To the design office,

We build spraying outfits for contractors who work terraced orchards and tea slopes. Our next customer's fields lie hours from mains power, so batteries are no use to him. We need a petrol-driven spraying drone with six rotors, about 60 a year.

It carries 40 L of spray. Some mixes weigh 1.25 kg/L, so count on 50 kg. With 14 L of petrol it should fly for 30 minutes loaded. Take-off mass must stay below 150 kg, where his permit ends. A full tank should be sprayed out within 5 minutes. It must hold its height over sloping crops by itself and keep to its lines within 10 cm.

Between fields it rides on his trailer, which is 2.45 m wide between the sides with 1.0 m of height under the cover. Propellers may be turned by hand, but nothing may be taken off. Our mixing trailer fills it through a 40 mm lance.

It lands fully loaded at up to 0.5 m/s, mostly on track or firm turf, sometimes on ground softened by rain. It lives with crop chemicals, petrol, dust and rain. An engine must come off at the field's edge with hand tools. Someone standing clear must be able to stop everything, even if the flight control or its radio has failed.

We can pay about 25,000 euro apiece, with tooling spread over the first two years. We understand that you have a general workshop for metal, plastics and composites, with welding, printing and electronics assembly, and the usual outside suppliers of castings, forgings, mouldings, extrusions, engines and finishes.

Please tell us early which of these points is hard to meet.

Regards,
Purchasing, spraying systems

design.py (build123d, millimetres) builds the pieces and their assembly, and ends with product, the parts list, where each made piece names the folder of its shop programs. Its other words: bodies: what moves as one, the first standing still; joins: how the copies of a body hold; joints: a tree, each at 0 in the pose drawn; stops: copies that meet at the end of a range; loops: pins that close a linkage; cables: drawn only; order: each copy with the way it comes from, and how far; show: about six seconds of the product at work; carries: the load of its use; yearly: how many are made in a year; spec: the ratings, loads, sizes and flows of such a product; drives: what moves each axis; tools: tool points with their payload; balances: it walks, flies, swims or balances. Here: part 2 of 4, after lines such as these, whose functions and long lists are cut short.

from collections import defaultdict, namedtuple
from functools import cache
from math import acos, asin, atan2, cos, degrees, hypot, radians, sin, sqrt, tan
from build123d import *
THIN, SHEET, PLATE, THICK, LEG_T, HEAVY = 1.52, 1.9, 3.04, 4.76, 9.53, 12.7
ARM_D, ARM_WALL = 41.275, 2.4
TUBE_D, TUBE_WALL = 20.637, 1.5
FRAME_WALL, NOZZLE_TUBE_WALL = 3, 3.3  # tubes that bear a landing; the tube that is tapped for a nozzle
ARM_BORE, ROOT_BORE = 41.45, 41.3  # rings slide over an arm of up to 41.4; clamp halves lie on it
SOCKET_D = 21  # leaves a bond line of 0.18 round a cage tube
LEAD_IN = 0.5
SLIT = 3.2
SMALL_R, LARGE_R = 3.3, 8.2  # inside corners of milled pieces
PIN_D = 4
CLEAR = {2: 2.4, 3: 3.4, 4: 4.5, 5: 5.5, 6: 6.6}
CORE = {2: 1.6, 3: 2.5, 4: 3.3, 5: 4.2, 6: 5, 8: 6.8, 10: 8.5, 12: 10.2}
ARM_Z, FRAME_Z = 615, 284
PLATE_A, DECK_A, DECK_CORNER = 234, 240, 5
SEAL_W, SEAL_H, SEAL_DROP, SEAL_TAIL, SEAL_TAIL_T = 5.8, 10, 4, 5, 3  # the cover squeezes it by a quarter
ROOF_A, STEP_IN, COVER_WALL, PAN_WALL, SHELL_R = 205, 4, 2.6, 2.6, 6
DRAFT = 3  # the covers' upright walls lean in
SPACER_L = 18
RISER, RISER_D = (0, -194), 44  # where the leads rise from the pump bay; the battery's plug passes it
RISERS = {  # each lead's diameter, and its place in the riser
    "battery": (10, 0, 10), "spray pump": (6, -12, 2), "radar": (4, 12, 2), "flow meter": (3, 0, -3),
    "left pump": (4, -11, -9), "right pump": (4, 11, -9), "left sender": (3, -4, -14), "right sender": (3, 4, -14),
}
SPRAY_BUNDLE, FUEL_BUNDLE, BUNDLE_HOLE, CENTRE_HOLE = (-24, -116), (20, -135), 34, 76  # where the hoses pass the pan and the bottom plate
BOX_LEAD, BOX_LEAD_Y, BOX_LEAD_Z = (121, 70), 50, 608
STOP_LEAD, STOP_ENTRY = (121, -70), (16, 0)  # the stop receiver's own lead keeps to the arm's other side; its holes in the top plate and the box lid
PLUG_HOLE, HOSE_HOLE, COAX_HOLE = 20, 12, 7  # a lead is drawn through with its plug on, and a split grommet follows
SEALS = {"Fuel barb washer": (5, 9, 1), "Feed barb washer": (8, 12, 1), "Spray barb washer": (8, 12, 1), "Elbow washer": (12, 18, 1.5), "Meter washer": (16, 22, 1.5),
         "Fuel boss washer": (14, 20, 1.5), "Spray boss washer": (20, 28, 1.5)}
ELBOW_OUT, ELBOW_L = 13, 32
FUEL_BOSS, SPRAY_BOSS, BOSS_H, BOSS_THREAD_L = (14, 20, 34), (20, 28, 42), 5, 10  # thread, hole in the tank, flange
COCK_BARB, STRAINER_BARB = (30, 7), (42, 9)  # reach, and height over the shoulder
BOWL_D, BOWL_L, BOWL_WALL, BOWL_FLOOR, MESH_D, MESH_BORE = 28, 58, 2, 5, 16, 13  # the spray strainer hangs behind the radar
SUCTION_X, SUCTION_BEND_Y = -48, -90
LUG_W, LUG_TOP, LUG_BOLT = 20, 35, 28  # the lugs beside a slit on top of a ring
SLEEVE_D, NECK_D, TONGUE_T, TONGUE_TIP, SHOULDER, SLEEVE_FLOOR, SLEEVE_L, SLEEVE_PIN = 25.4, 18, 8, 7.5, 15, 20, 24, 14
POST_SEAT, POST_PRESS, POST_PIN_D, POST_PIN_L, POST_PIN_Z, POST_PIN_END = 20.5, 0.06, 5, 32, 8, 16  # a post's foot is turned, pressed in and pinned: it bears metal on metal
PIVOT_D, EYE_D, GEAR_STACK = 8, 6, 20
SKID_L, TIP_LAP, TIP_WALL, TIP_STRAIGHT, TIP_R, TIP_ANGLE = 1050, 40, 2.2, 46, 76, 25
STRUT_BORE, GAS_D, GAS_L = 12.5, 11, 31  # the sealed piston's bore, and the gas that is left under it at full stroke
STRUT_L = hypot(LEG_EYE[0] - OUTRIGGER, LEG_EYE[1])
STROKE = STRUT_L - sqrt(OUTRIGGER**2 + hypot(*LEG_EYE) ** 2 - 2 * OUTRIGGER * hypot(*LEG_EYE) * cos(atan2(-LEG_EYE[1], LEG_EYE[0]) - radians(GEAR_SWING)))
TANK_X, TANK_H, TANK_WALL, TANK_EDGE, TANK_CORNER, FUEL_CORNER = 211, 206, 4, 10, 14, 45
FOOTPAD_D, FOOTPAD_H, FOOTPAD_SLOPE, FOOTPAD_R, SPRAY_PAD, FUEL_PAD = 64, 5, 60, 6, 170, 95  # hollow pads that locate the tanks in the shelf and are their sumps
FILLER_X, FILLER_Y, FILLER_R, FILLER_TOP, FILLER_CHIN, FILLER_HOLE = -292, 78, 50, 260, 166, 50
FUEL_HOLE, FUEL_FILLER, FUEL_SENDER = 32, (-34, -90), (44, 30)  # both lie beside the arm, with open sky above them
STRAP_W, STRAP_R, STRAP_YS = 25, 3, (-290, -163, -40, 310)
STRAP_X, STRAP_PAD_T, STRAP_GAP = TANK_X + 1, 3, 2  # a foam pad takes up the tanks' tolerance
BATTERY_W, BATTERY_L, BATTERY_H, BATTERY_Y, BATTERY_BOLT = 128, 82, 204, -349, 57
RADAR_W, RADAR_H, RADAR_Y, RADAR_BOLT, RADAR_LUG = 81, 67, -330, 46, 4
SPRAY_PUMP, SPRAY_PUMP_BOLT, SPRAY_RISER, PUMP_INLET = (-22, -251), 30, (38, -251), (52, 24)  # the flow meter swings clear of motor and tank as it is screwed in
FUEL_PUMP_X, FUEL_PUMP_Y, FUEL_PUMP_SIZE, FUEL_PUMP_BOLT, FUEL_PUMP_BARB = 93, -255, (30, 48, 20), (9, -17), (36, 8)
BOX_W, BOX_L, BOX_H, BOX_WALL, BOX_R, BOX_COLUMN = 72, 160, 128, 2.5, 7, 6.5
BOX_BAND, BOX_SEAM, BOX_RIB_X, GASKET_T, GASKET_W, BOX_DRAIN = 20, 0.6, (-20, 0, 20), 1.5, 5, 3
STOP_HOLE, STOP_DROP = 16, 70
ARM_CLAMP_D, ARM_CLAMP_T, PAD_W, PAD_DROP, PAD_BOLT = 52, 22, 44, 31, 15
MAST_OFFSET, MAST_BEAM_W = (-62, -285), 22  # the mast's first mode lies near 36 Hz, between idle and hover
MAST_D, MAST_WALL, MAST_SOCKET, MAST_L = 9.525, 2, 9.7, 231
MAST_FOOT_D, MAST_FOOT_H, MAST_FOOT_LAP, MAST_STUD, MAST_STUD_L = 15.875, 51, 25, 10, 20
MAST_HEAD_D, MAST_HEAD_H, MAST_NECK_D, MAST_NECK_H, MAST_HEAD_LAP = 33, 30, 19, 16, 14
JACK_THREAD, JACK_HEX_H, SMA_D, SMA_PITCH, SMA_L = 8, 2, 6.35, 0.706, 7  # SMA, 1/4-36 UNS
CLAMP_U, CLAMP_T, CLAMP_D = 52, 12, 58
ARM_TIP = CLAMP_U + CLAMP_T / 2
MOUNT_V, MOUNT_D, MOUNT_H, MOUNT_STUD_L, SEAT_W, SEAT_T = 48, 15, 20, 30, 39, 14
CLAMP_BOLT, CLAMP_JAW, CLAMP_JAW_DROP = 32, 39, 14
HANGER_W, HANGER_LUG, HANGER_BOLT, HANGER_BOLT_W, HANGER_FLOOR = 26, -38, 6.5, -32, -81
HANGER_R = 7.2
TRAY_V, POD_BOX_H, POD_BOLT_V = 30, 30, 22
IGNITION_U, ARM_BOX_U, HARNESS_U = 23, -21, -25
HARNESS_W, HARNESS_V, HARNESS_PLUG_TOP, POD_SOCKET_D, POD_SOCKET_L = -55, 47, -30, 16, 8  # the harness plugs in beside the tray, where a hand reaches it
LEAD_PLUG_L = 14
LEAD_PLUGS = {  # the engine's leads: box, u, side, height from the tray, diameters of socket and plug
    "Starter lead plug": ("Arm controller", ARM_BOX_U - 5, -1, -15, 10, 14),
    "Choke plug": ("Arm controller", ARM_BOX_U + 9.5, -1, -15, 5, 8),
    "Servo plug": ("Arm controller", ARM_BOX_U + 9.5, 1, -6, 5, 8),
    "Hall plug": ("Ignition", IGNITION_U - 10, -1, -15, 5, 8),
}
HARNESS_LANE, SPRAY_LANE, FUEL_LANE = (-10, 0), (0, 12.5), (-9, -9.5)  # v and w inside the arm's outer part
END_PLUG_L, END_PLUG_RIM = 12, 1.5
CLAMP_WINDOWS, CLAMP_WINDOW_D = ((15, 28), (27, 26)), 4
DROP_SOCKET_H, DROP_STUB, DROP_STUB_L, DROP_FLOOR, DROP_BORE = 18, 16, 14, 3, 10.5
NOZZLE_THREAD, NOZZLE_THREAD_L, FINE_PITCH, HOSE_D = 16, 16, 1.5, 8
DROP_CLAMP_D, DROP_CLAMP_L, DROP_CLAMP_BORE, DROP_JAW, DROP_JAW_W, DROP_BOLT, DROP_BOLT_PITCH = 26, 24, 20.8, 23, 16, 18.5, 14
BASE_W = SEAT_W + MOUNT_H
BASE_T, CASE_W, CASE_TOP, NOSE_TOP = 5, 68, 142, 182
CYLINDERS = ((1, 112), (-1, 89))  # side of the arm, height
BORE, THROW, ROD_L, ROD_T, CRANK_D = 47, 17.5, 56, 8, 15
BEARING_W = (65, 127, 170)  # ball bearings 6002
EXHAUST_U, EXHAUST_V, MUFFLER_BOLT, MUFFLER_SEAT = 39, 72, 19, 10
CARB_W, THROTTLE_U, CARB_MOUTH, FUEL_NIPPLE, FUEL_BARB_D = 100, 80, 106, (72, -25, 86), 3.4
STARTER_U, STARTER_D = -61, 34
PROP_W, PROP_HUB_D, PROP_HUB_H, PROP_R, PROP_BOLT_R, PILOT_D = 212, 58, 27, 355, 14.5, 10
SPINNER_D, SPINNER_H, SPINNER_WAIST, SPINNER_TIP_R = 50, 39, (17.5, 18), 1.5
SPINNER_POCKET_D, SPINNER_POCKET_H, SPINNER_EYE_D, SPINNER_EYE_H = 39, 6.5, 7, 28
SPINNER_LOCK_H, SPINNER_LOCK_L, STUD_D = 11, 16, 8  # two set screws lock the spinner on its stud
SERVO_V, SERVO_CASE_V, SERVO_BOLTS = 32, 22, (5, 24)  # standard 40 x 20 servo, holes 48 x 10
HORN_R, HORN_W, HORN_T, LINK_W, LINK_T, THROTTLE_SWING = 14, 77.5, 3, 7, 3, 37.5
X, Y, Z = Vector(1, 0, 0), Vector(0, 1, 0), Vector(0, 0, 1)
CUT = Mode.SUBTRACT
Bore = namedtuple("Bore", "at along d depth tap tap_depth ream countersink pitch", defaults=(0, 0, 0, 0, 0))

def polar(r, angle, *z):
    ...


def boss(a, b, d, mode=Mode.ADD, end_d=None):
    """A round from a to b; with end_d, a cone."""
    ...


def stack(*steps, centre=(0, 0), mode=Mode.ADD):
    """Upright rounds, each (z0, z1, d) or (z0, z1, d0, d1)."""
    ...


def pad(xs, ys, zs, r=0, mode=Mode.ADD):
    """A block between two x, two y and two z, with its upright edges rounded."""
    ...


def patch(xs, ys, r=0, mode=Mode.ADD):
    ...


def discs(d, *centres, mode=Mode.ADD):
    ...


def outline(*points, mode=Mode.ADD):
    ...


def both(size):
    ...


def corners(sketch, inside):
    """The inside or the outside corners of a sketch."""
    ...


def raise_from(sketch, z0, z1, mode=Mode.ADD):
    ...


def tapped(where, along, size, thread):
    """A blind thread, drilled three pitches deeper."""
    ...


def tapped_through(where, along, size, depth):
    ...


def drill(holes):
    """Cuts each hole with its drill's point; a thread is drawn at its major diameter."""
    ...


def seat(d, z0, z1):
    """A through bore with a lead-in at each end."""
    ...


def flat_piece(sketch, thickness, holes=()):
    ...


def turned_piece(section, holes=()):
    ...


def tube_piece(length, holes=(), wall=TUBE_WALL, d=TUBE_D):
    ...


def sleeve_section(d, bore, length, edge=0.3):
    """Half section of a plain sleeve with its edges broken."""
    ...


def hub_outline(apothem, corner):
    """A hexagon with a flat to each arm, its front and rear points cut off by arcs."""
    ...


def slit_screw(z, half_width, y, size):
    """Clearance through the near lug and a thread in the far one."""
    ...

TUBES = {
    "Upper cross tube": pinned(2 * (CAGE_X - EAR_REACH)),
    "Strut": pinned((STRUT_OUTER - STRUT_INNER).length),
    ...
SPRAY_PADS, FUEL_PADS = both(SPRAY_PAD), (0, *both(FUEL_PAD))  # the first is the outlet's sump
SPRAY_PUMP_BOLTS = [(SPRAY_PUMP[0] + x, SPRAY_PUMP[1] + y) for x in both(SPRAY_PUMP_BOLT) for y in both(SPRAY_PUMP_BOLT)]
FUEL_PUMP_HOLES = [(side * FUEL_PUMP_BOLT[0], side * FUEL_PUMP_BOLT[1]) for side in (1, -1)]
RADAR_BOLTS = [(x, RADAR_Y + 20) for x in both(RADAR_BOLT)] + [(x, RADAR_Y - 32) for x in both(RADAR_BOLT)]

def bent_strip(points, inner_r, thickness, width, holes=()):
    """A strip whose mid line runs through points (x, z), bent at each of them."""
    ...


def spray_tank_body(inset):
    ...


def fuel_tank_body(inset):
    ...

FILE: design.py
def fuel_tank_holes(hand):
    """Filler, level sender and outlet. Both tanks come from one mould; the left one stands turned round, and is drilled the other way."""
    top = [Bore((x, hand * y, TANK_H), -Z, d, 2 * TANK_WALL) for (x, y), d in ((FUEL_FILLER, FUEL_HOLE), (FUEL_SENDER, FUEL_BOSS[1]))]
    return top + [Bore((0, FUEL_PADS[0], -FOOTPAD_H), Z, FUEL_BOSS[1], 2 * TANK_WALL)]


SPRAY_TANK_HOLES = [Bore((FILLER_X, FILLER_Y, FILLER_TOP), -Z, FILLER_HOLE, 2 * TANK_WALL)]
SPRAY_TANK_HOLES += [Bore((0, y, -FOOTPAD_H), Z, SPRAY_BOSS[1], 2 * TANK_WALL) for y in SPRAY_PADS]  # outlet and drain


def make_spray_tank():
    with BuildPart() as tank:
        add(spray_tank_body(0))
        add(spray_tank_body(TANK_WALL), mode=CUT)
        drill(SPRAY_TANK_HOLES)
    return tank.part


def fuel_tank(hand):
    with BuildPart() as tank:
        add(fuel_tank_body(0))
        add(fuel_tank_body(TANK_WALL), mode=CUT)
        drill(fuel_tank_holes(hand))
    return tank.part


def make_fuel_tank():
    return fuel_tank(1)


def make_left_fuel_tank():
    return fuel_tank(-1)


BOX_COLUMNS = [(x, y) for x in both(BOX_W / 2 - BOX_R) for y in both(BOX_L / 2 - BOX_R)]
BOX_TOP_Z = ARM_Z - PAD_DROP - SPACER_L - PLATE
RADIO_BOLTS = [(x, -40) for x in both(15)]
RADIO_BOX_HOLES = [Bore((0, BOX_L / 2, -STOP_DROP), -Y, STOP_HOLE + 0.4, BOX_WALL + 1), Bore((0, RADIO_BOLTS[0][1], -BOX_H), Z, BOX_DRAIN, BOX_WALL + 1)]


def make_radio_box():
    with BuildPart() as box:
        seam = ((-BOX_BAND - 1, 0), (-BOX_BAND, BOX_SEAM), (1 - BOX_BAND, 0))  # a V under the top band
        for z, inset in ((-BOX_H, 1), (1 - BOX_H, 0), *seam, (0, 0)):
            with BuildSketch(Plane.XY.offset(z)):
                RectangleRounded(BOX_W - 2 * inset, BOX_L - 2 * inset, BOX_R - inset)
        loft(ruled=True)
        for x in BOX_RIB_X:
            with BuildSketch(Plane.YZ.offset(x)):
                half = [(BOX_L / 2, 2 - BOX_BAND), (BOX_L / 2 + 1, 4 - BOX_BAND), (BOX_L / 2 + 1, -4), (BOX_L / 2, -2)]
                outline(*half, *[(-y, z) for y, z in half[::-1]])
            extrude(amount=2, both=True)
        pad(both(BOX_W / 2 - BOX_WALL), both(BOX_L / 2 - BOX_WALL), (BOX_WALL - BOX_H, 0), BOX_R - BOX_WALL, CUT)
        for column in BOX_COLUMNS:
            stack((BOX_WALL - BOX_H, 0, 2 * BOX_COLUMN), centre=column)
            stack((-9, 0, 5), centre=column, mode=CUT)  # heat-set insert M4
        drill(RADIO_BOX_HOLES)
    return box.part


def box_lid_plan():
    with BuildSketch() as plan:
        RectangleRounded(BOX_W, BOX_L, BOX_R)
        discs(CLEAR[4], *BOX_COLUMNS, *RADIO_BOLTS, *[(0, y) for y in both(PAD_BOLT)], mode=CUT)
        discs(PLUG_HOLE, (0, BOX_LEAD_Y), STOP_ENTRY, mode=CUT)
    return plan.sketch


def box_gasket_plan():
    with BuildSketch() as plan:
        RectangleRounded(BOX_W, BOX_L, BOX_R)
        RectangleRounded(BOX_W - 2 * GASKET_W, BOX_L - 2 * GASKET_W, BOX_R - GASKET_W, mode=CUT)
        discs(2 * BOX_COLUMN, *BOX_COLUMNS)
        discs(CLEAR[4], *BOX_COLUMNS, mode=CUT)
    return plan.sketch


def make_box_gasket():
    return flat_piece(box_gasket_plan(), GASKET_T)


def make_box_lid():
    return flat_piece(box_lid_plan(), PLATE)


# ================================================================ masts
ARM_CLAMP_HOLES = slit_screw(0, LUG_W / 2, LUG_BOLT + 1, 4) + [tapped((x, -PAD_DROP, 0), Y, 4, 10.5) for x in both(PAD_BOLT)]
ARM_CLAMP_HOLES += [tapped_through((ARM_CLAMP_D / 2, 0, 0), -X, 4, (ARM_CLAMP_D - ARM_BORE) / 2)]  # a screw into the arm sets a mast's angle and place
MAST_BEAM_HOLES = [Bore((*MAST_OFFSET, HEAVY), -Z, MAST_STUD + 0.2, HEAVY + 1)] + [Bore((0, y, HEAVY), -Z, CLEAR[4], HEAVY + 1) for y in both(PAD_BOLT)]
MAST_FOOT_SECTION = [(2.5, -MAST_STUD_L), (4, -MAST_STUD_L), (MAST_STUD / 2, 1 - MAST_STUD_L), (MAST_STUD / 2, -2.5), (4, -2.5), (4, 0), (MAST_FOOT_D / 2, 0), (MAST_FOOT_D / 2, MAST_FOOT_H - 2), (MAST_FOOT_D / 2 - 2, MAST_FOOT_H),
                     (MAST_SOCKET / 2, MAST_FOOT_H), (MAST_SOCKET / 2, MAST_FOOT_H - MAST_FOOT_LAP), (2.5, MAST_FOOT_H - MAST_FOOT_LAP)]
MAST_HEAD_SECTION = [(MAST_SOCKET / 2, 0), (MAST_NECK_D / 2 - 1, 0), (MAST_NECK_D / 2, 1), (MAST_NECK_D / 2, MAST_NECK_H), (MAST_HEAD_D / 2 - 1, MAST_NECK_H), (MAST_HEAD_D / 2, MAST_NECK_H + 1),
                     (MAST_HEAD_D / 2, MAST_HEAD_H - 3), (MAST_HEAD_D / 2 - 3, MAST_HEAD_H), (4, MAST_HEAD_H), (4, MAST_HEAD_H - 10), (CORE[8] / 2, MAST_HEAD_H - 10), (CORE[8] / 2, MAST_HEAD_LAP), (MAST_SOCKET / 2, MAST_HEAD_LAP)]


def arm_clamp_plan():
    with BuildSketch() as plan:
        Circle(ARM_CLAMP_D / 2)
        patch(both(PAD_W / 2), (-PAD_DROP, 0))
        patch(both(LUG_W / 2), (0, LUG_TOP))
        fillet(corners(plan, True), SMALL_R)
        fillet(corners(plan, False), 1.5)
    return plan.sketch


def make_arm_clamp():
    with BuildPart() as clamp:
        raise_from(arm_clamp_plan(), *both(ARM_CLAMP_T / 2))
        seat(ARM_BORE, *both(ARM_CLAMP_T / 2))
        pad(both(SLIT / 2), (0, LUG_TOP), both(ARM_CLAMP_T), mode=CUT)
        drill(ARM_CLAMP_HOLES)
    return clamp.part


def mast_beam_plan():
    with BuildSketch() as plan:
        RectangleRounded(ARM_CLAMP_T + 4, PAD_W + 4, 4)
        start = Vector(0, -PAD_BOLT)
        SlotCenterPoint((start + Vector(MAST_OFFSET)) / 2, MAST_OFFSET, MAST_BEAM_W)
    return plan.sketch


def make_mast_beam():
    return flat_piece(mast_beam_plan(), HEAVY, MAST_BEAM_HOLES)


def make_mast_foot():
    return turned_piece(MAST_FOOT_SECTION)


def make_mast():
    return tube_piece(MAST_L, d=MAST_D, wall=MAST_WALL)


def make_mast_head():
    return turned_piece(MAST_HEAD_SECTION)


# ================================================================ arm tip
ENGINE_CLAMP_HOLES = [
    *[Bore((x, SEAT_W, 0), -Y, CLEAR[5], SEAT_T + 1) for x in both(MOUNT_V)],
    Bore((CLAMP_BOLT, -CLAMP_JAW_DROP, 0), Y, CLEAR[5], CLAMP_JAW_DROP - SLIT / 2 + 0.5),
    tapped((CLAMP_BOLT, SLIT / 2, 0), Y, 5, 12),
    tapped((0, HANGER_LUG, 0), Y, 4, 10),
    tapped_through((-CLAMP_D / 2, 0, 0), X, 4, (CLAMP_D - ARM_BORE) / 2),
    *[Bore((side * x, y, CLAMP_T / 2), -Z, CLAMP_WINDOW_D, CLAMP_T + 1) for side in (1, -1) for x, y in CLAMP_WINDOWS],
]
HANGER_THREADS = [tapped_through((x, HANGER_BOLT_W, CLAMP_T / 2), -Z, 4, CLAMP_T) for x in both(HANGER_BOLT)]


def engine_clamp_plan():
    """A ring with a seat for a rubber mount at each side, a jaw for its screw, and a lug for the hanger."""
    with BuildSketch() as plan:
        Circle(CLAMP_D / 2)
        tip, root = MOUNT_V + MOUNT_D / 2 + 0.5, MOUNT_V - MOUNT_D / 2 - 1.5
        half = [(0, 8), (CLAMP_D / 2 - 4, 8), (root, SEAT_W - SEAT_T), (tip, SEAT_W - SEAT_T), (tip, SEAT_W), (root, SEAT_W), (root - 10, SEAT_W - 5), (0, SEAT_W - 5)]
        outline(*half[1:-1], *[(-x, y) for x, y in half[-2:0:-1]])
        patch((0, CLAMP_JAW), (-CLAMP_JAW_DROP, SEAT_W - SEAT_T))
        patch(both(HANGER_W / 2), (HANGER_LUG, 0))
        fillet(corners(plan, True), SMALL_R)
        fillet([v for v in corners(plan, False) if v.Y < SEAT_W], 1.5)
    return plan.sketch


def make_engine_clamp():
    with BuildPart() as clamp:
        raise_from(engine_clamp_plan(), *both(CLAMP_T / 2))
        seat(ARM_BORE, *both(CLAMP_T / 2))
        pad((0, CLAMP_JAW), both(SLIT / 2), both(CLAMP_T), mode=CUT)
        drill(ENGINE_CLAMP_HOLES + HANGER_THREADS)
    return clamp.part


SERVO_SCREWS = [(THROTTLE_U + u, SERVO_CASE_V + v) for u in both(SERVO_BOLTS[0]) for v in both(SERVO_BOLTS[1])]
SERVO_PLATE_HOLES = [tapped_through((*p, PLATE), -Z, 3, PLATE) for p in SERVO_SCREWS]


def servo_plate_plan():
    """Carries the throttle servo on the engine's side of the rubber mounts"""
    with BuildSketch() as plan:
        patch((CLAMP_U - 8, CLAMP_U + 8), both(MOUNT_V + 7))
        patch((CLAMP_U, THROTTLE_U + 10), (SERVO_CASE_V - 30, SERVO_CASE_V + 30))
        patch((THROTTLE_U - 10.4, THROTTLE_U + 11), (SERVO_CASE_V - 20.4, SERVO_CASE_V + 20.4), mode=CUT)
        fillet(plan.vertices(), 1)
        discs(CLEAR[5], *[(CLAMP_U, v) for v in both(MOUNT_V)], mode=CUT)
    return plan.sketch


def make_servo_plate():
    return flat_piece(servo_plate_plan(), PLATE, SERVO_PLATE_HOLES)


PUSHROD_HOLES = [Bore((0, v, LINK_T), -Z, 3.1, LINK_T + 1) for v in (0, SERVO_V)]


def pushrod_plan():
    with BuildSketch() as plan:
        SlotCenterPoint((0, SERVO_V / 2), (0, SERVO_V), LINK_W)
    return plan.sketch


def make_pushrod():
    return flat_piece(pushrod_plan(), LINK_T, PUSHROD_HOLES)


PROP_BOLTS = [polar(PROP_BOLT_R, angle) for angle in range(45, 360, 90)]


def prop_washer_plan():
    with BuildSketch() as plan:
        Circle(SPINNER_D / 2)
        Circle(PILOT_D / 2 + 0.15, mode=CUT)
        discs(CLEAR[5], *PROP_BOLTS, mode=CUT)
    return plan.sketch


def make_prop_washer():
    return flat_piece(prop_washer_plan(), PLATE)


SPINNER_ARC = [(SPINNER_D / 2, 1), SPINNER_WAIST, (SPINNER_TIP_R, SPINNER_H)]
SPINNER_THREAD = tapped((0, 0, SPINNER_POCKET_H), Z, STUD_D, 10)
SPINNER_LOCKS = [tapped_through((0, y * SPINNER_D / 2, SPINNER_LOCK_H), Y * -y, 4, (SPINNER_D - STUD_D) / 2 + 0.6) for y in (1, -1)]
SPINNER_EYE = Bore((SPINNER_D / 2, 0, SPINNER_EYE_H), -X, SPINNER_EYE_D, SPINNER_D)  # for a tommy bar


def make_spinner():
    with BuildPart() as spinner:
        with BuildSketch(Plane.XZ):
            with BuildLine():
                ThreePointArc(*SPINNER_ARC)
                Polyline(SPINNER_ARC[-1], (0, SPINNER_H), (0, 0), (SPINNER_D / 2, 0), SPINNER_ARC[0])
            make_face()
        revolve(axis=Axis.Z)
        stack((0, SPINNER_POCKET_H, SPINNER_POCKET_D), mode=CUT)
        drill([SPINNER_THREAD, SPINNER_EYE, *SPINNER_LOCKS])
    return spinner.part


def tray_plan():
    with BuildSketch() as plan:
        half = [(ARM_TIP - 1, HANGER_W / 2), (ARM_TIP - 17, TRAY_V)]
        outline(*half, *[(-u, v) for u, v in half[::-1]], *[(-u, -v) for u, v in half], *[(u, -v) for u, v in half[::-1]])
        fillet(plan.vertices(), 3)
        discs(CLEAR[4], *[(u, 0) for u in both(CLAMP_U)], mode=CUT)
        discs(CLEAR[3], *[(u, v) for u in (IGNITION_U, ARM_BOX_U) for v in both(POD_BOLT_V)], mode=CUT)
        discs(HOSE_HOLE, (0, 0), mode=CUT)
    return plan.sketch


def make_tray():
    return flat_piece(tray_plan(), THIN)


HANGER_HALF = [(ARM_TIP + THICK / 2, HANGER_BOLT_W + 7), (ARM_TIP + THICK / 2, HANGER_FLOOR - THICK / 2)]
HANGER_LINE = [(-u, w) for u, w in HANGER_HALF] + HANGER_HALF[::-1]
HANGER_HOLES = [Bore((side * ARM_TIP, v, HANGER_BOLT_W), X * side, CLEAR[4], THICK + 1) for side in (1, -1) for v in both(HANGER_BOLT)]
HANGER_HOLES += [Bore((0, 0, HANGER_FLOOR), -Z, DROP_STUB + 0.5, THICK + 1)]


def make_hanger():
    return bent_strip(HANGER_LINE, HANGER_R, THICK, HANGER_W, HANGER_HOLES)


DROP_SOCKET_SECTION = [(DROP_BORE / 2, DROP_STUB_L), (DROP_STUB / 2 - 1, DROP_STUB_L), (DROP_STUB / 2, DROP_STUB_L - 1), (DROP_STUB / 2, 2.5), (DROP_STUB / 2 - 1, 2.5), (DROP_STUB / 2 - 1, 0),
                       (SLEEVE_D / 2, 0), (SLEEVE_D / 2, LEAD_IN - DROP_SOCKET_H), (SLEEVE_D / 2 - LEAD_IN, -DROP_SOCKET_H), (SOCKET_D / 2 + LEAD_IN, -DROP_SOCKET_H),
                       (SOCKET_D / 2, LEAD_IN - DROP_SOCKET_H), (SOCKET_D / 2, -DROP_FLOOR), (DROP_BORE / 2, -DROP_FLOOR)]
DROP_CLAMP_HOLES = [hole for z in both(DROP_BOLT_PITCH / 2) for hole in slit_screw(z, DROP_JAW_W / 2, DROP_BOLT, 3)]


def make_drop_socket():
    return turned_piece(DROP_SOCKET_SECTION)


def make_upper_drop_tube():
    return tube_piece(*TUBES["Upper drop tube"])


def make_lower_drop_tube():
    return tube_piece(*TUBES["Lower drop tube"])


def drop_clamp_plan():
    with BuildSketch() as plan:
        Circle(DROP_CLAMP_D / 2)
        patch(both(DROP_JAW_W / 2), (0, DROP_JAW))
        fillet(corners(plan, True), SMALL_R)
        fillet(corners(plan, False), 1)
    return plan.sketch


def make_drop_clamp():
    with BuildPart() as clamp:
        raise_from(drop_clamp_plan(), *both(DROP_CLAMP_L / 2))
        seat(DROP_CLAMP_BORE, *both(DROP_CLAMP_L / 2))
        pad(both(SLIT / 2), (0, DROP_JAW), both(DROP_CLAMP_L), mode=CUT)
        drill(DROP_CLAMP_HOLES)
    return clamp.part


# ================================================================ bought: engine
def make_crankcase():
    with BuildPart() as case:
        with BuildSketch(Plane.XY.offset(BASE_W)) as foot:
            RectangleRounded(CASE_W + 24, CASE_W - 2, 8)
            for u in both(CLAMP_U):
                with Locations((u, 0)):
                    SlotCenterToCenter(2 * MOUNT_V, MOUNT_D, rotation=90)
            discs(STARTER_D + 2, (STARTER_U, 0))
            discs(CLEAR[5], *[(u, v) for u in both(CLAMP_U) for v in both(MOUNT_V)], mode=CUT)
            discs(8, (STARTER_U, 0), mode=CUT)
        extrude(amount=BASE_T)
        pad(both(CASE_W / 2), both(CASE_W / 2), (BASE_W, CASE_TOP - 4), 6)
        stack((CASE_TOP - 4, CASE_TOP, 60, 50), (CASE_TOP, NOSE_TOP - 12, 46, 39), (NOSE_TOP - 12, NOSE_TOP, 41), (BASE_W - 5, BASE_W, 40))
        for angle in range(45, 360, 90):  # ribs up the nose
            boss(polar(26, angle, CASE_TOP - 5), polar(18, angle, NOSE_TOP - 8), 7)
        pad((-27, -19), both(6), (NOSE_TOP - 16, NOSE_TOP), 2)  # Hall sensor
        stack((75, 126, 57), (BASE_W - 5, NOSE_TOP, CRANK_D + 0.1), (137, 169, 26), mode=CUT)
        for w in BEARING_W:
            stack((w, w + 9, 32), (w - 1, w + 10, 26), mode=CUT)
        for side, w in CYLINDERS:
            boss((0, side * 22, w), (0, side * CASE_W, w), BORE, CUT)
        boss((0, 0, CARB_W), (CASE_W, 0, CARB_W), 24, CUT)
    return case.part


def make_cylinder():
    """Z runs out from the crankshaft; the exhaust faces +X."""
    with BuildPart() as cylinder:
        pad(both(28), both(26), (CASE_W / 2, CASE_W / 2 + 5), 6)
        stack((CASE_W / 2, 96, BORE + 8))
        for k in range(9):
            grow = min(k, 3) * 2
            pad(both(31 + grow), both(30 + grow), (44 + 5.5 * k, 46 + 5.5 * k), 15)
        pad(both(36), both(35), (93, 97), 15)
        for x in (-11, -5.5, 0, 5.5, 11):
            pad((x - 1, x + 1), both(35), (97, 105))
        stack((97, 106, 24), mode=CUT)
        for x in both(23):
            pad((x - 8, x + 8), both(31), (97, 102), 7.5)
            for y in both(22):
                stack((95, 102, 9), centre=(x, y), mode=CUT)
        pad((22, EXHAUST_U), both(MUFFLER_BOLT + 7), (EXHAUST_V - 10, EXHAUST_V + 10), 2)
        stack((CASE_W / 2, 90, BORE), (90, 92.5, 30, 14), (90, 97, 10), mode=CUT)  # spark plug M10 x 1
        boss((0, 0, EXHAUST_V), (EXHAUST_U, 0, EXHAUST_V), 15, CUT)
        for y in both(MUFFLER_BOLT):
            boss((EXHAUST_U, y, EXHAUST_V), (EXHAUST_U - 13, y, EXHAUST_V), 5, CUT)
    return cylinder.part


def make_spark_plug():
    with BuildPart() as plug:
        with BuildSketch(Plane.XY.offset(99)):
            RegularPolygon(7, 6, major_radius=False)
        extrude(amount=7)
        stack((91, 97, 10), (97, 99, 15), (106, 110, 13), (110, 120, 9, 7.5), (120, 128, 5))
    return plug.part


def make_reed_block():
    with BuildPart() as block:
        pad((CASE_W / 2, 40), both(24), (CARB_W - 24, CARB_W + 24))
        pad((40, 60), both(19), (CARB_W - 19, CARB_W + 19))
        chamfer(block.edges().filter_by(Axis.X), 4)
        boss((0, 0, CARB_W), (60, 0, CARB_W), 30, CUT, 17)
    return block.part


def make_carburettor():
    with BuildPart() as carb:
        pad((60, CARB_MOUTH - 6), both(17), (CARB_W - 17, CARB_W + 17), 3)
        with BuildSketch(Plane.YZ.offset(CARB_MOUTH - 6)), Locations((0, CARB_W)):
            Circle(17)
            SlotCenterToCenter(32, 11, rotation=40)
            with PolarLocations(16, 2, 40):
                Circle(2.4, mode=CUT)
        extrude(amount=6)
        for side in (1, -1):  # pump and metering covers
            boss((THROTTLE_U, side * 17, CARB_W), (THROTTLE_U, side * 22, CARB_W), 32, end_d=27)
        pad((62, 74), both(19), (CARB_W + 17, CARB_W + 38), 3)
        pad((62, 96), both(15), (CARB_W + 25, CARB_W + 38), 4)  # choke solenoid
        tip = FUEL_NIPPLE[2]
        stack((tip, tip + 5, FUEL_BARB_D - 0.5, FUEL_BARB_D + 1), (tip + 5, CARB_W - 4, FUEL_BARB_D), (CARB_W - 4, CARB_W + 3, 5), centre=FUEL_NIPPLE[:2])  # barb for hose of 3 x 5
        boss((FUEL_NIPPLE[0], FUEL_NIPPLE[1] - 3, CARB_W), (FUEL_NIPPLE[0], -17, CARB_W), 7)
        boss((60, 0, CARB_W), (CARB_MOUTH, 0, CARB_W), 17, CUT)
        stack((CARB_W - 17, CARB_W + 17, 5.05), centre=(THROTTLE_U, 0), mode=CUT)
        stack((FUEL_NIPPLE[2], CARB_W, 2), centre=FUEL_NIPPLE[:2], mode=CUT)
        boss((*FUEL_NIPPLE[:2], CARB_W), (FUEL_NIPPLE[0], 0, CARB_W), 2, CUT)
    return carb.part


def horn():
    with BuildSketch(mode=Mode.PRIVATE) as plan:
        Circle(5)
        SlotCenterPoint((HORN_R / 2, 0), (HORN_R, 0), 6)
        discs(2, (HORN_R, 0), mode=CUT)
    raise_from(plan.sketch, HORN_W, HORN_W + HORN_T)


def make_throttle():
    with BuildPart() as throttle:
        horn()
        stack((HORN_W, CARB_W - 17.1, 8), (HORN_W, CARB_W + 20, 5), (CARB_W + 17.1, CARB_W + 20, 9))
        boss(polar(-0.5, 45, CARB_W), polar(0.5, 45, CARB_W), 16.6)
    return throttle.part


def toothed(r, teeth, z0, z1):
    with BuildSketch(mode=Mode.PRIVATE) as plan:
        flank = ((-1.9, -0.33), (1.5, -0.12), (1.5, 0.12), (-1.9, 0.33))
        outline(*[polar(r + rise, (k + turn) * 360 / teeth) for k in range(teeth) for rise, turn in flank])
    raise_from(plan.sketch, z0, z1)


def make_starter():
    with BuildPart() as starter:
        stack((BASE_W + BASE_T, 78, STARTER_D + 2), (78, 146, STARTER_D), (BASE_W - 2, 70, 7.9))
        chamfer(starter.edges().group_by(Axis.Z)[-1], 1.5)
        toothed(-STARTER_U - 45, 21, 52, BASE_W - 1.5)  # the pinion, drawn back while the engine runs
        for u in both(13):
            pad((u - 1.2, u + 1.2), both(3), (145, 160))
    return starter.part


def make_starter_gear():
    with BuildPart() as gear:
        toothed(45, 60, 45, 50)
        stack((42, 53, 44))
        stack((42, 53, CRANK_D), mode=CUT)
    return gear.part


def make_crankshaft():
    with BuildPart() as crank:
        (_, high), (_, low) = CYLINDERS
        gap = ROD_T / 2 + 0.1
        stack((42, 76, CRANK_D), (76, low - gap, 48), (low + gap, high - gap, 48), (high + gap, 125, 48), (125, NOSE_TOP + 2, CRANK_D))
        for side, w in CYLINDERS:
            stack((w - gap, w + gap, 12), centre=(0, side * THROW))
        for w in BEARING_W:
            stack((w, w + 9, 20.4))
        top = PROP_W + PROP_HUB_H + PLATE
        stack((NOSE_TOP + 1, 189, 33), (189, 206, 33, 50), (206, PROP_W, 50), (PROP_W, top, PILOT_D), (top, top + 14.5, STUD_D))
        for bolt in PROP_BOLTS:
            stack((PROP_W - 12, PROP_W, 5), centre=bolt, mode=CUT)
    return crank.part


def make_main_bearing():
    return turned_piece(sleeve_section(32, 20.45, 9))


def make_connecting_rod():
    with BuildPart() as rod:
        pad(both(4), (0, ROD_L), both(ROD_T / 2 - 1.5))
        for y, outside, inside in ((0, 19, 12.05), (ROD_L, 15, 10.05)):
            stack((*both(ROD_T / 2), outside), centre=(0, y))
            stack((*both(ROD_T / 2), inside), centre=(0, y), mode=CUT)
    return rod.part


def make_piston():
    with BuildPart() as piston:
        stack((-11, 10, BORE - 0.1), (10, 11.2, BORE - 1), (11.2, 16, BORE - 0.1))
        stack((-11, 11, BORE - 7), mode=CUT)
        for side in (1, -1):
            boss((0, side * (ROD_T / 2 + 0.1), 0), (0, side * 21, 0), 16)
        boss((0, -10, 0), (0, 10, 0), 10)
    return piston.part


def make_muffler():
    """The engine's own can muffler, on its flange face."""
    with BuildPart() as muffler:
        can = (32, 0)
        stack((-26, 55, 38), (55, 89, 33, 4), (-116, -26, 19), centre=can)
        pad((0, 18), both(9), both(MUFFLER_BOLT + 7), 2)
        stack((-24.5, 53.5, 35), (53, 84, 31, 4), (-116, -24, 16.5), centre=can, mode=CUT)
        for z in both(MUFFLER_BOLT):
            boss((0, 0, z), (50, 0, z), 12)
            boss((0, 0, z), (52, 0, z), CLEAR[5], CUT)
            boss((MUFFLER_SEAT, 0, z), (52, 0, z), 9.6, CUT)
        boss((41, 0, 0), (51.5, 0, 0), 18)
        boss((42.5, 0, 0), (52, 0, 0), 14, CUT)
        boss((0, 0, 0), (20, 0, 0), 15, CUT)
    return muffler.part


BLADE = [(20, 34, 18, 22), (85, 58, 11, 23), (160, 70, 7.5, 16), (240, 62, 5.5, 10.5), (310, 42, 3.6, 8.5), (PROP_R, 16, 1.8, 7.5)]  # radius, chord, thickness, pitch angle
FOIL = (((0.45, 0), (0.45, 0.7), (0.1, 1.1), (-0.55, 0)), ((0.45, 0), (0.45, -0.45), (0.1, -0.4), (-0.55, 0)))  # back and face, in chords and thicknesses


def make_anticlockwise_propeller():
    """28 x 11 inch with wide blades, turning anticlockwise from above. The blades' shape is assumed, as the propeller is bought."""
    sections = []
    for r, chord, thickness, pitch in BLADE:
        with BuildSketch(mode=Mode.PRIVATE) as foil:
            with BuildLine():
                for side in FOIL:
                    Bezier(*[Vector(x * chord, y * thickness).rotate(Axis.Z, pitch) for x, y in side])
            make_face()
        sections.append(Plane((r, 0, PROP_HUB_H / 2 - 1), x_dir=Y, z_dir=X) * foil.sketch)
    with BuildPart() as prop:
        blade = loft(sections)
        add(blade.rotate(Axis.Z, 180))
        stack((0, PROP_HUB_H, PROP_HUB_D))
        stack((0, PROP_HUB_H, PILOT_D + 0.05), mode=CUT)
        for bolt in PROP_BOLTS:
            stack((0, PROP_HUB_H, CLEAR[5]), centre=bolt, mode=CUT)
    return prop.part


def make_clockwise_propeller():
    return mirror(make_anticlockwise_propeller(), Plane.XZ)


def make_rubber_mount():
    with BuildPart() as mount:
        stack((-MOUNT_STUD_L, 0, 5), (0, MOUNT_H, MOUNT_D))
        stack((MOUNT_H - 10, MOUNT_H, 5), mode=CUT)
    return mount.part


SERVO_FLANGE_W = BASE_W + BASE_T - 2.5


def make_servo_case():
    with BuildPart() as case:
        top, shaft = SERVO_FLANGE_W + 10, (THROTTLE_U, SERVO_V)
        pad((THROTTLE_U - 10, THROTTLE_U + 10), (SERVO_CASE_V - 20, SERVO_CASE_V + 20), (SERVO_FLANGE_W - 27, top), 1.5)
        pad((THROTTLE_U - 9, THROTTLE_U + 9), (SERVO_CASE_V - 27.5, SERVO_CASE_V + 27.5), (SERVO_FLANGE_W, SERVO_FLANGE_W + 2.5), 1.5)
        for screw in SERVO_SCREWS:
            stack((SERVO_FLANGE_W, top, CLEAR[3]), centre=screw, mode=CUT)
        stack((top - 12, top, 6.05), (top - 8.1, top - 4.9, 14.2), centre=shaft, mode=CUT)
    return case.part


def make_servo_horn():
    with BuildPart() as output:
        horn()
        stack((SERVO_FLANGE_W - 1.5, HORN_W, 6), (SERVO_FLANGE_W + 2, SERVO_FLANGE_W + 5, 14))
    return output.part


def pod_box(length, width):
    pad(both(length / 2), both(width / 2), (-POD_BOX_H, 0), 3)
    for v in both(POD_BOLT_V):
        stack((-8, 0, 3), centre=(0, v), mode=CUT)


def lead_end(plug, reach=LEAD_PLUG_L):
    """A point on a plug's axis, reach from its box."""
    _, u, side, drop, *_ = LEAD_PLUGS[plug]
    return u, side * (TRAY_V + reach), HANGER_LUG - THIN + drop


def lead_sockets(box, centre):
    for on, u, side, drop, d, _ in LEAD_PLUGS.values():
        if on == box:
            boss((u - centre, side * (TRAY_V - 3), drop), (u - centre, side * (TRAY_V + POD_SOCKET_L), drop), d)


def make_ignition():
    with BuildPart() as box:
        pod_box(32, 2 * TRAY_V)
        lead_sockets("Ignition", IGNITION_U)
    return box.part


def make_arm_controller():
    with BuildPart() as box:
        pod_box(28, 2 * TRAY_V)
        pad((-14, 5), both(20), (-POD_BOX_H - 9, -POD_BOX_H))  # heat sink of the starter's driver
        chamfer(box.edges().group_by(Axis.Z)[0].filter_by(Axis.Y), 4)
        boss((-14, 0, -14), (-22, 0, -14), 8)  # breather
        u, w = HARNESS_U - ARM_BOX_U, HARNESS_W - HANGER_LUG + THIN
        boss((u, TRAY_V - 3, w), (u, TRAY_V + POD_SOCKET_L, w), POD_SOCKET_D)  # keyed socket for the harness
        lead_sockets("Arm controller", ARM_BOX_U)
    return box.part


def make_lead_plug(kind):
    """It is pushed over its socket; Z points away from the box."""
    *_, socket, d = LEAD_PLUGS[kind]
    with BuildPart() as plug:
        stack((1, LEAD_PLUG_L, d))
        stack((1, POD_SOCKET_L, socket), mode=CUT)
    return plug.part


def make_harness_plug():
    """Z points away from the socket, and the lead leaves along X; its screw ring turns freely."""
    with BuildPart() as plug:
        lead = HARNESS_V - TRAY_V
        stack((1, POD_SOCKET_L + 2, POD_SOCKET_D + 4), (POD_SOCKET_L + 2, lead + 8, POD_SOCKET_D))
        boss((0, 0, lead), (HARNESS_PLUG_TOP - HARNESS_W, 0, lead), 13)
        stack((1, POD_SOCKET_L, POD_SOCKET_D), mode=CUT)
    return plug.part


BAYONET_Z, HOSE_SEAT_Z = -78.5, 2


def make_nozzle_body():
    """Its origin is the end of the drop tube; the check valve points inboard. A push-in collet in its stud grips the hose and turns on it, so it takes no clip."""
    with BuildPart() as body:
        stack((0, 12, TUBE_D + 3), (-7, 0, 33, 28), (-73, -7, 18), (-24, -14, 21))
        stack((0, 12, TUBE_D + 0.3), mode=CUT)
        stack((0, NOZZLE_THREAD_L, NOZZLE_THREAD), (NOZZLE_THREAD_L, NOZZLE_THREAD_L + 3, 12))
        boss((20, 0, -23), (-43, 0, -23), 12)
        boss((0, 0, -38), (-30, 0, -55), 19)
        boss((-27, 0, -53.3), (-44, 0, -63), 33)
        boss((-44, 0, -63), (-52, 0, -67.5), 24, end_d=12)
        stack((-83, -73, 16))
        boss((0, -12, BAYONET_Z), (0, 12, BAYONET_Z), 5)
        stack((-83, HOSE_SEAT_Z, 6), (HOSE_SEAT_Z, NOZZLE_THREAD_L + 3, HOSE_D + 0.1), mode=CUT)
    return body.part


def make_nozzle_cap():
    with BuildPart() as cap:
        stack((-90, -73, 27), (-100, -90, 18, 21), (-103, -100, 9, 13))
        pad(both(15), both(19), (-90, -74), 8)
        pad(both(5), both(18), (-99, -88), 3)
        stack((-83, -73, 16.05), (-96, -73, 5), (-103, -96, 1.8), mode=CUT)
        boss((0, -12.05, BAYONET_Z), (0, 12.05, BAYONET_Z), 5.05, CUT)
    return cap.part


# ================================================================ bought: gear, plumbing and electrics
DAMPER_TOP, DAMPER_CAP, DAMPER_PISTON = 122, 8, 6


def make_damper():
    with BuildPart() as damper:
        stack((30, DAMPER_TOP, 15), (13, 30, 10))
        pad(both(6), both(GEAR_STACK / 2), (0, 17))
        boss((0, -GEAR_STACK / 2, 0), (0, GEAR_STACK / 2, 0), 12)
        pad(both(7), both(LEG_T / 2 + 0.2), (-7, 14), mode=CUT)
        boss((0, -GEAR_STACK, 0), (0, GEAR_STACK, 0), EYE_D + 0.05, CUT)
        room = DAMPER_TOP - DAMPER_CAP
        stop = room - DAMPER_PISTON - STROKE
        stack((stop - GAS_L, stop, GAS_D), (stop, room, STRUT_BORE), (room, DAMPER_TOP, 6.05), mode=CUT)
        boss((0, 0, 24), (0, 9, 24), 6)  # charging valve
    return damper.part


def make_damper_rod():
    with BuildPart() as rod:
        piston = STRUT_L - DAMPER_TOP + DAMPER_CAP
        stack((4, piston, 6), (piston, piston + DAMPER_PISTON, STRUT_BORE - 0.1), (4, 16, 8))
        boss((0, -5, 0), (0, 5, 0), 13)
        boss((0, -5, 0), (0, 5, 0), EYE_D + 0.05, CUT)
    return rod.part

def tube_plug(d, wall, length, head):
    """Its soft ribs stand 0.3 proud of the tube's bore."""
    with BuildPart() as plug:
        bore = d - 2 * wall
        stack((-length, 0, bore - 0.4), (0, head, d), *[(z, z + 1.5, bore - 0.4, bore + 0.6) for z in range(-length, -2, 3)])
        fillet(plug.edges().group_by(Axis.Z)[-1], 0.75 * head)
        stack((-length, 0, bore - 5), mode=CUT)
    return plug.part


def make_tip_plug():
    return tube_plug(SLEEVE_D, TIP_WALL, 12, 4)


def make_post_plug():
    return tube_plug(TUBE_D, FRAME_WALL, 8, 2)


def make_arm_end_plug():
    """A ribbed cup, sunk in the arm's end; the fuel line leaves through its floor."""
    with BuildPart() as plug:
        bore = ARM_D - 2 * ARM_WALL
        stack((-END_PLUG_L, 0, bore - 0.4), (0, END_PLUG_RIM, ARM_D), *[(z, z + 1.5, bore - 0.4, bore + 0.6) for z in range(-END_PLUG_L, -2, 3)])
        stack((2 - END_PLUG_L, END_PLUG_RIM, bore - 4), mode=CUT)
        stack((-END_PLUG_L, 0, 5), centre=FUEL_LANE, mode=CUT)
    return plug.part


GROMMETS = {  # hole, panel, bore
    "Harness grommet": (PLUG_HOLE, PLATE, 9),
    "Riser grommet": (RISER_D, PLATE, RISER_D - 5),
    "Pan grommet": (RISER_D, PAN_WALL, RISER_D - 5),
    "Bundle grommet": (BUNDLE_HOLE, PAN_WALL, BUNDLE_HOLE - 5),
    "Centre grommet": (CENTRE_HOLE, PLATE, CENTRE_HOLE - 6),
    "Lead grommet": (PLUG_HOLE, PLATE, 5),
    "Hose grommet": (HOSE_HOLE, THIN, HOSE_D),
    "Radar grommet": (PLUG_HOLE, THICK, 4),
    "Hose bush": (DROP_BORE, DROP_FLOOR + DROP_STUB_L, HOSE_D + 0.5),
    "Coax grommet": (COAX_HOLE, ARM_WALL, 3),
    "Deck grommet": (COAX_HOLE, PLATE, 3),
    "Stop grommet": (PLUG_HOLE, PLATE, 3),
}


def grommet_body(hole, panel):
    stack((-1.5, 0, hole, hole + 2), (0, panel, hole), (panel, panel + 1.5, hole + 2))


def make_grommet(kind):
    hole, panel, bore = GROMMETS[kind]
    with BuildPart() as grommet:
        grommet_body(hole, panel)
        stack((-1.5, panel + 1.5, bore), mode=CUT)
    return grommet.part


def make_riser_seal():
    with BuildPart() as seal:
        grommet_body(RISER_D + 1.6, PLATE)
        for d, *place in RISERS.values():
            stack((-1.5, PLATE + 1.5, d), centre=place, mode=CUT)
    return seal.part


def make_arm_grommet():
    """Bent to the arm's wall: X runs along the arm, and Z out from its axis."""
    outer, inner = ARM_D / 2, ARM_D / 2 - ARM_WALL
    with BuildPart() as grommet:
        for d, low, high in ((PLUG_HOLE + 1.5, inner - 1, inner), (PLUG_HOLE, inner, outer), (PLUG_HOLE + 4, outer, outer + 1.5)):
            with BuildPart():
                stack((0, ARM_D, d))
                boss(X * -ARM_D, X * ARM_D, 2 * high, Mode.INTERSECT)
                boss(X * -ARM_D, X * ARM_D, 2 * low, CUT)
        stack((0, ARM_D, 9), mode=CUT)
    return grommet.part


def make_deck_seal():
    """Its tail is stuck on the top plate, and its body stands round the rim, leaning as the cover does."""
    with BuildPart() as seal:
        faces = ((-SEAL_DROP, SEAL_W), (SEAL_H - SEAL_DROP, SEAL_W - SEAL_H * tan(radians(DRAFT))))
        loft([Plane.XY.offset(z) * hub_outline(DECK_A + width, DECK_CORNER + width) for z, width in faces], ruled=True)
        raise_from(hub_outline(DECK_A, DECK_CORNER), -SEAL_DROP, 0, CUT)
        raise_from(hub_outline(DECK_A, DECK_CORNER), SEAL_TAIL_T, SEAL_H, CUT)
        raise_from(hub_outline(DECK_A - SEAL_TAIL, DECK_CORNER), 0, SEAL_TAIL_T, CUT)
    return seal.part


def barb(thread, length, flats, hose):
    with BuildPart() as fitting:
        with BuildSketch():
            RegularPolygon(flats / 2, 6, major_radius=False)
        extrude(amount=5)
        stack((-length, 0, thread), (5, 13, hose), (13, BARB_L, hose + 1, hose - 0.5))
        stack((-length, BARB_L, hose - 1.4), mode=CUT)
    return fitting.part


BARB_L, SPRAY_BARB_THREAD, FEED_BARB_THREAD, FUEL_BARB_THREAD, ELBOW_THREAD, METER_THREAD = 19, 12, 10, 7, 13, 12


def make_spray_barb():
    return barb(8, SPRAY_BARB_THREAD, 10, 6)


def make_feed_barb():
    return barb(8, FEED_BARB_THREAD, 10, 5)


def make_fuel_barb():
    return barb(5, FUEL_BARB_THREAD, 8, FUEL_BARB_D)


def make_sealing_washer(kind):
    bore, d, thickness = SEALS[kind]
    return tube_piece(thickness, wall=(d - bore) / 2, d=d)


def banjo(thread, length, d, high, hose, reach, level):
    """A screw-in fitting whose barb swivels, here along X."""
    stack((-length, 0, thread), (0, high, d))
    boss((0, 0, level), (reach, 0, level), hose)
    stack((-length, level + hose / 2 - 1, hose - 2.5), mode=CUT)
    boss((0, 0, level), (reach, 0, level), hose - 2.6, CUT)


def finger_strainer(d, length, bore):
    """It draws through its whole length, down to the floor of the sump; the mesh is drawn as slots"""
    stack((-length, -BOSS_THREAD_L, d))
    stack((1 - length, -BOSS_THREAD_L, bore), mode=CUT)
    pad(both(d), both(1), (3 - length, -BOSS_THREAD_L), mode=CUT)


def make_elbow():
    with BuildPart() as elbow:
        banjo(12, ELBOW_THREAD, 18, ELBOW_OUT + 9, 11, ELBOW_L, ELBOW_OUT)
        key_socket(ELBOW_OUT + 9, 6, 3)
    return elbow.part


def make_suction_strainer():
    """Its mouth is flush with the sump's floor, and its mesh stays flooded in a bowl under the tank; the mesh is drawn as slots"""
    (reach, level), room = STRAINER_BARB, (BOWL_WALL, BOWL_L - BOWL_FLOOR)
    with BuildPart() as strainer:
        banjo(SPRAY_BOSS[0], BOSS_THREAD_L, BOWL_D, BOWL_L, 12, reach, level)
        stack((*room, BOWL_D - 2 * BOWL_WALL), mode=CUT)
        stack((*room, MESH_D))
        stack((-BOSS_THREAD_L, room[1], MESH_BORE), mode=CUT)
        pad(both(1), both(MESH_D / 2 + 1), room, mode=CUT)
        key_socket(BOWL_L, 8, 3)
    return strainer.part


def make_fuel_cock():
    with BuildPart() as cock:
        banjo(FUEL_BOSS[0], BOSS_THREAD_L, 20, 13, 5, *COCK_BARB)
        finger_strainer(10, 40, 8)
        boss((0, 5, COCK_BARB[1]), (0, 14, COCK_BARB[1]), 8)
        pad((-18, 4), (14, 17), (COCK_BARB[1] - 4, COCK_BARB[1] + 4), 1)  # lever
    return cock.part


def make_drain_plug():
    with BuildPart() as plug:
        stack((-BOSS_THREAD_L, 0, SPRAY_BOSS[0]), (0, 8, 28))
        key_socket(8, 8, 6)
    return plug.part


SENDER_D, SENDER_H = 24, 7


def make_level_sender():
    with BuildPart() as sender:
        with BuildSketch():
            RegularPolygon(SENDER_D / 2, 6, major_radius=False)
        extrude(amount=SENDER_H)
        stack((-BOSS_THREAD_L, 0, FUEL_BOSS[0]), (2 - TANK_H, -BOSS_THREAD_L, 8))
    return sender.part


def tank_boss(thread, hole, flange):
    with BuildPart() as port:
        stack((-TANK_WALL, 0, hole), (0, BOSS_H, flange))
        stack((-TANK_WALL, BOSS_H, thread), mode=CUT)
    return port.part


def make_spray_outlet():
    return tank_boss(*SPRAY_BOSS)


def make_fuel_outlet():
    return tank_boss(*FUEL_BOSS)


def filler(hole, flange, d, height, ribs, vent):
    with BuildPart() as cap:
        stack((-TANK_WALL, 0, hole), (0, 3, flange), (3, height, d - 3))
        chamfer(cap.edges().group_by(Axis.Z)[-1], 1)
        with Locations((0, 0, height / 2 + 1)), PolarLocations(d / 2 - 2, ribs):
            Box(4, 4, height - 4)
        stack((-TANK_WALL, height - 3, hole - 5), (0, height, vent), mode=CUT)
    return cap.part


def make_spray_filler():
    return filler(FILLER_HOLE, 82, 92, 26, 12, 5)


def make_fuel_filler():
    return filler(FUEL_HOLE, 50, 48, 9, 8, 1.5)


PUMP_HEAD_H, PUMP_H, FLOW_METER_H, FUEL_PUMP_SEAT = 48, 135, 72, 16


def make_spray_pump():
    with BuildPart() as pump:
        port = (SPRAY_RISER[0] - SPRAY_PUMP[0], 0)
        pad(both(38), both(38), (0, PUMP_HEAD_H), 10)
        stack((PUMP_HEAD_H, PUMP_H - 6, 60), (PUMP_H - 6, PUMP_H, 60, 44))
        pad((30, port[0] + 13), both(13), (10, PUMP_HEAD_H), 10)
        inlet, (tip, z) = SUCTION_X - SPRAY_PUMP[0], PUMP_INLET
        boss((inlet, 30, z), (inlet, tip, z), 12)
        boss((inlet, 0, z), (inlet, tip, z), 9, CUT)
        boss((inlet - 5, 0, z), (*port, z), 9.2, CUT)
        stack((z - 5, PUMP_HEAD_H, 9.4), (PUMP_HEAD_H - 12, PUMP_HEAD_H, 16), centre=port, mode=CUT)
        for x, y in SPRAY_PUMP_BOLTS:
            stack((0, 10, 4), centre=(x - SPRAY_PUMP[0], y - SPRAY_PUMP[1]), mode=CUT)
    return pump.part


def make_flow_meter():
    with BuildPart() as meter:
        stack((-METER_THREAD, 0, 16), (0, FLOW_METER_H - 18, 24), (FLOW_METER_H - 18, FLOW_METER_H, 11))
        pad(both(11), (0, 24), (12, 42), 3)
        stack((-METER_THREAD, FLOW_METER_H, 8.5), mode=CUT)
    return meter.part


def make_fuel_pump():
    """It hangs from its top face, and pumps toward +Y."""
    with BuildPart() as pump:
        (width, length, height), (tip, drop) = FUEL_PUMP_SIZE, FUEL_PUMP_BARB
        pad(both(width / 2), both(length / 2), (-height, 0), 3)
        boss((0, -tip, -drop), (0, tip, -drop), 5)
        boss((0, -tip, -drop), (0, tip, -drop), 3, CUT)
        for hole in FUEL_PUMP_HOLES:
            stack((-height, 0, CLEAR[4]), (-height, -FUEL_PUMP_SEAT, 8.5), centre=hole, mode=CUT)
    return pump.part


def make_battery():
    with BuildPart() as battery:
        pad(both(BATTERY_W / 2), both(BATTERY_L / 2), (0, BATTERY_H))
        fillet(battery.edges(), 5)
        with BuildLine() as handle:
            FilletPolyline(*[(x, 14 - BATTERY_L / 2, BATTERY_H + z) for x, z in ((-49, -3), (-49, 48), (49, 48), (49, -3))], radius=6)
        with BuildSketch(Plane(handle.line @ 0, z_dir=Z)):
            Circle(4.5)
        sweep(path=handle.line)
        pad(both(11), (0, BATTERY_L / 2 + 12), (164, 176), 2)  # keyed plug
        for x in both(BATTERY_BOLT):
            stack((0, 10, 5), centre=(x, 0), mode=CUT)
    return battery.part


def make_radar():
    with BuildPart() as radar:
        pad(both(RADAR_W / 2), both(RADAR_W / 2), (-RADAR_H, 0), 4)
        fillet(radar.edges().group_by(Axis.Z)[0], 2)
        for x, y in RADAR_BOLTS:
            pad((x - 6, x + 6), (y - RADAR_Y - 6, y - RADAR_Y + 6), (-RADAR_LUG, 0), 2)
            pad((0, x), (y - RADAR_Y - 6, y - RADAR_Y + 6), (-RADAR_LUG, 0))
            stack((-RADAR_LUG, 0, CLEAR[4]), centre=(x, y - RADAR_Y), mode=CUT)
    return radar.part


def make_antenna():
    with BuildPart() as antenna:
        stack((0, 50, 23, 21))
        fillet(antenna.edges().group_by(Axis.Z)[-1], 2)
        stack((0, JACK_HEX_H + 0.5, 13), (0, JACK_HEX_H + SMA_L + 1, SMA_D), mode=CUT)
    return antenna.part


def make_antenna_jack():
    """It is screwed into the mast's head before its pigtail is drawn down the mast."""
    with BuildPart() as jack:
        with BuildSketch():
            RegularPolygon(5, 6, major_radius=False)
        extrude(amount=JACK_HEX_H)
        stack((-JACK_THREAD, 0, 8), (JACK_HEX_H, JACK_HEX_H + SMA_L, SMA_D))
    return jack.part


def module(length, width, height):
    with BuildPart() as case:
        pad(both(length / 2), both(width / 2), (0, height), 4)
        chamfer(case.edges().group_by(Axis.Z)[-1], 1.5)
    return case.part


FOAM_T = 4


def make_foam_pad():
    with BuildPart() as foam:
        pad(both(34), both(22), (0, FOAM_T), 4)
    return foam.part


def make_strap_pad():
    with BuildPart() as foam:
        pad(both(TANK_X - TANK_EDGE), both(STRAP_W / 2), (-STRAP_PAD_T, 0))
    return foam.part


def make_autopilot():
    return module(84, 52, 26)


def make_rtk_receiver():
    return module(72, 46, 18)


def make_kill_receiver():
    return module(64, 40, 18)


def make_radio():
    with BuildPart() as radio:
        pad(both(24), both(18), (-86, 0), 4)
        for x, _ in RADIO_BOLTS:
            stack((-9, 0, 4), centre=(x, 0), mode=CUT)
    return radio.part


def make_stop_button():
    with BuildPart() as button:
        stack((-34, -14, 14), (-14, 0, STOP_HOLE), (0, 4, 22), (4, 12, 12), (12, 22, 32))
        fillet(button.edges().group_by(Axis.Z)[-1], 6)
    return button.part


PLUG_SIZES = {"Starter plug": (8, 16, 24), "Arm plug": (8, 13, 17), "Battery plug": (21, 48, 10), "Pump plug": (10.2, 5.2, 19), "Signal plug": (10, 8, 17),
              "Meter plug": (13, 5, 17), "Fuel plug": (19, 5, 17), "Radio plug": (16, 8, 17), "Autopilot plug": (31, 8, 17), "Stop plug": (16, 5, 17)}
BATTERY_PLUG_OUT = 16  # it lies flat, and faces the board's edge


def make_plug(kind):
    """A keyed header on the board with its plug in it."""
    length, width, height = PLUG_SIZES[kind]
    y = -BATTERY_PLUG_OUT if kind == "Battery plug" else 0
    with BuildPart() as plug:
        pad(both(length / 2), (y - width / 2, y + width / 2), (0, height))
        chamfer(plug.edges().filter_by(Axis.Z).group_by(Axis.X)[-1], 1.5)
    return plug.part


# ================================================================ bought: fasteners
CAP_HEADS = {3: (5.5, 3, 2.5), 4: (7, 4, 3), 5: (8.5, 5, 4), 6: (10, 6, 5)}  # ISO 4762: across, high, key
BUTTON_HEADS = {3: (5.7, 1.65, 2), 4: (7.6, 2.2, 2.5), 5: (9.5, 2.75, 3), 6: (10.5, 3.3, 4)}  # ISO 7380
FLANGE_D, FLANGE_T, CHEEK_SCREW_L = 13.6, 1.2, 40  # ISO 7380-2 M6: the flange spans a cheek's dowel hole
NUTS = {"Lock nut M5": (5, 8, 4.7, 1.5), "Thin nut M10": (MAST_STUD, 16, 5), "Thin nut M16": (DROP_STUB, 24, 8), "Panel nut": (STOP_HOLE, 20, 3)}  # thread, across flats, high, collar
SHOULDER_SCREWS = {"Leg pivot": (PIVOT_D, GEAR_STACK, 6, 11, 13, 5.5, 4), "Damper pin": (EYE_D, GEAR_STACK, 5, 9.5, 10, 4.5, 3), "Pushrod pin": (3, LINK_T + 0.2, 2, 3, 5, 2, 1.5)}


def key_socket(top, key, depth):
    with BuildSketch(mode=Mode.PRIVATE) as socket:
        RegularPolygon(key / 2, 6, major_radius=False)
    raise_from(socket.sketch, top - depth, top, CUT)


def make_cap_screw(size, length):
    d, high, key = CAP_HEADS[size]
    with BuildPart() as screw:
        stack((-length, 0, size), (0, high, d))
        key_socket(high, key, 0.55 * high)
    return screw.part


def make_button_screw(size, length):
    d, high, key = BUTTON_HEADS[size]
    with BuildPart() as screw:
        stack((-length, 0, size), (0, 0.3 * high, d), (0.3 * high, high, d, 1.3 * key))
        key_socket(high, key, 0.6 * high)
    return screw.part


def make_flanged_button_screw():
    d, high, key = BUTTON_HEADS[6]
    with BuildPart() as screw:
        stack((-CHEEK_SCREW_L, 0, 6), (0, FLANGE_T, FLANGE_D), (FLANGE_T, high, d, 1.3 * key))
        key_socket(high, key, 0.6 * high)
    return screw.part


def make_shoulder_screw(kind):
    d, length, thread, reach, head, high, key = SHOULDER_SCREWS[kind]
    with BuildPart() as screw:
        stack((-length - reach, -length, thread), (-length, 0, d - 0.02), (0, high, head))
        key_socket(high, key, 0.6 * high)
    return screw.part


def make_nut(size, flats, high, collar=0):
    with BuildPart() as nut:
        with BuildSketch():
            RegularPolygon(flats / 2, 6, major_radius=False)
        extrude(amount=high)
        if collar:
            stack((high, high + collar, flats - 0.5))
        stack((0, high + collar, size), mode=CUT)
    return nut.part


def make_set_screw():
    with BuildPart() as screw:
        stack((-SPINNER_LOCK_L, 0, 4))
        key_socket(0, 2, 2.5)
    return screw.part


def make_spring_pin():
    return tube_piece(24, d=PIN_D, wall=0.8)


def make_post_pin():
    return tube_piece(POST_PIN_L, d=POST_PIN_D, wall=1)
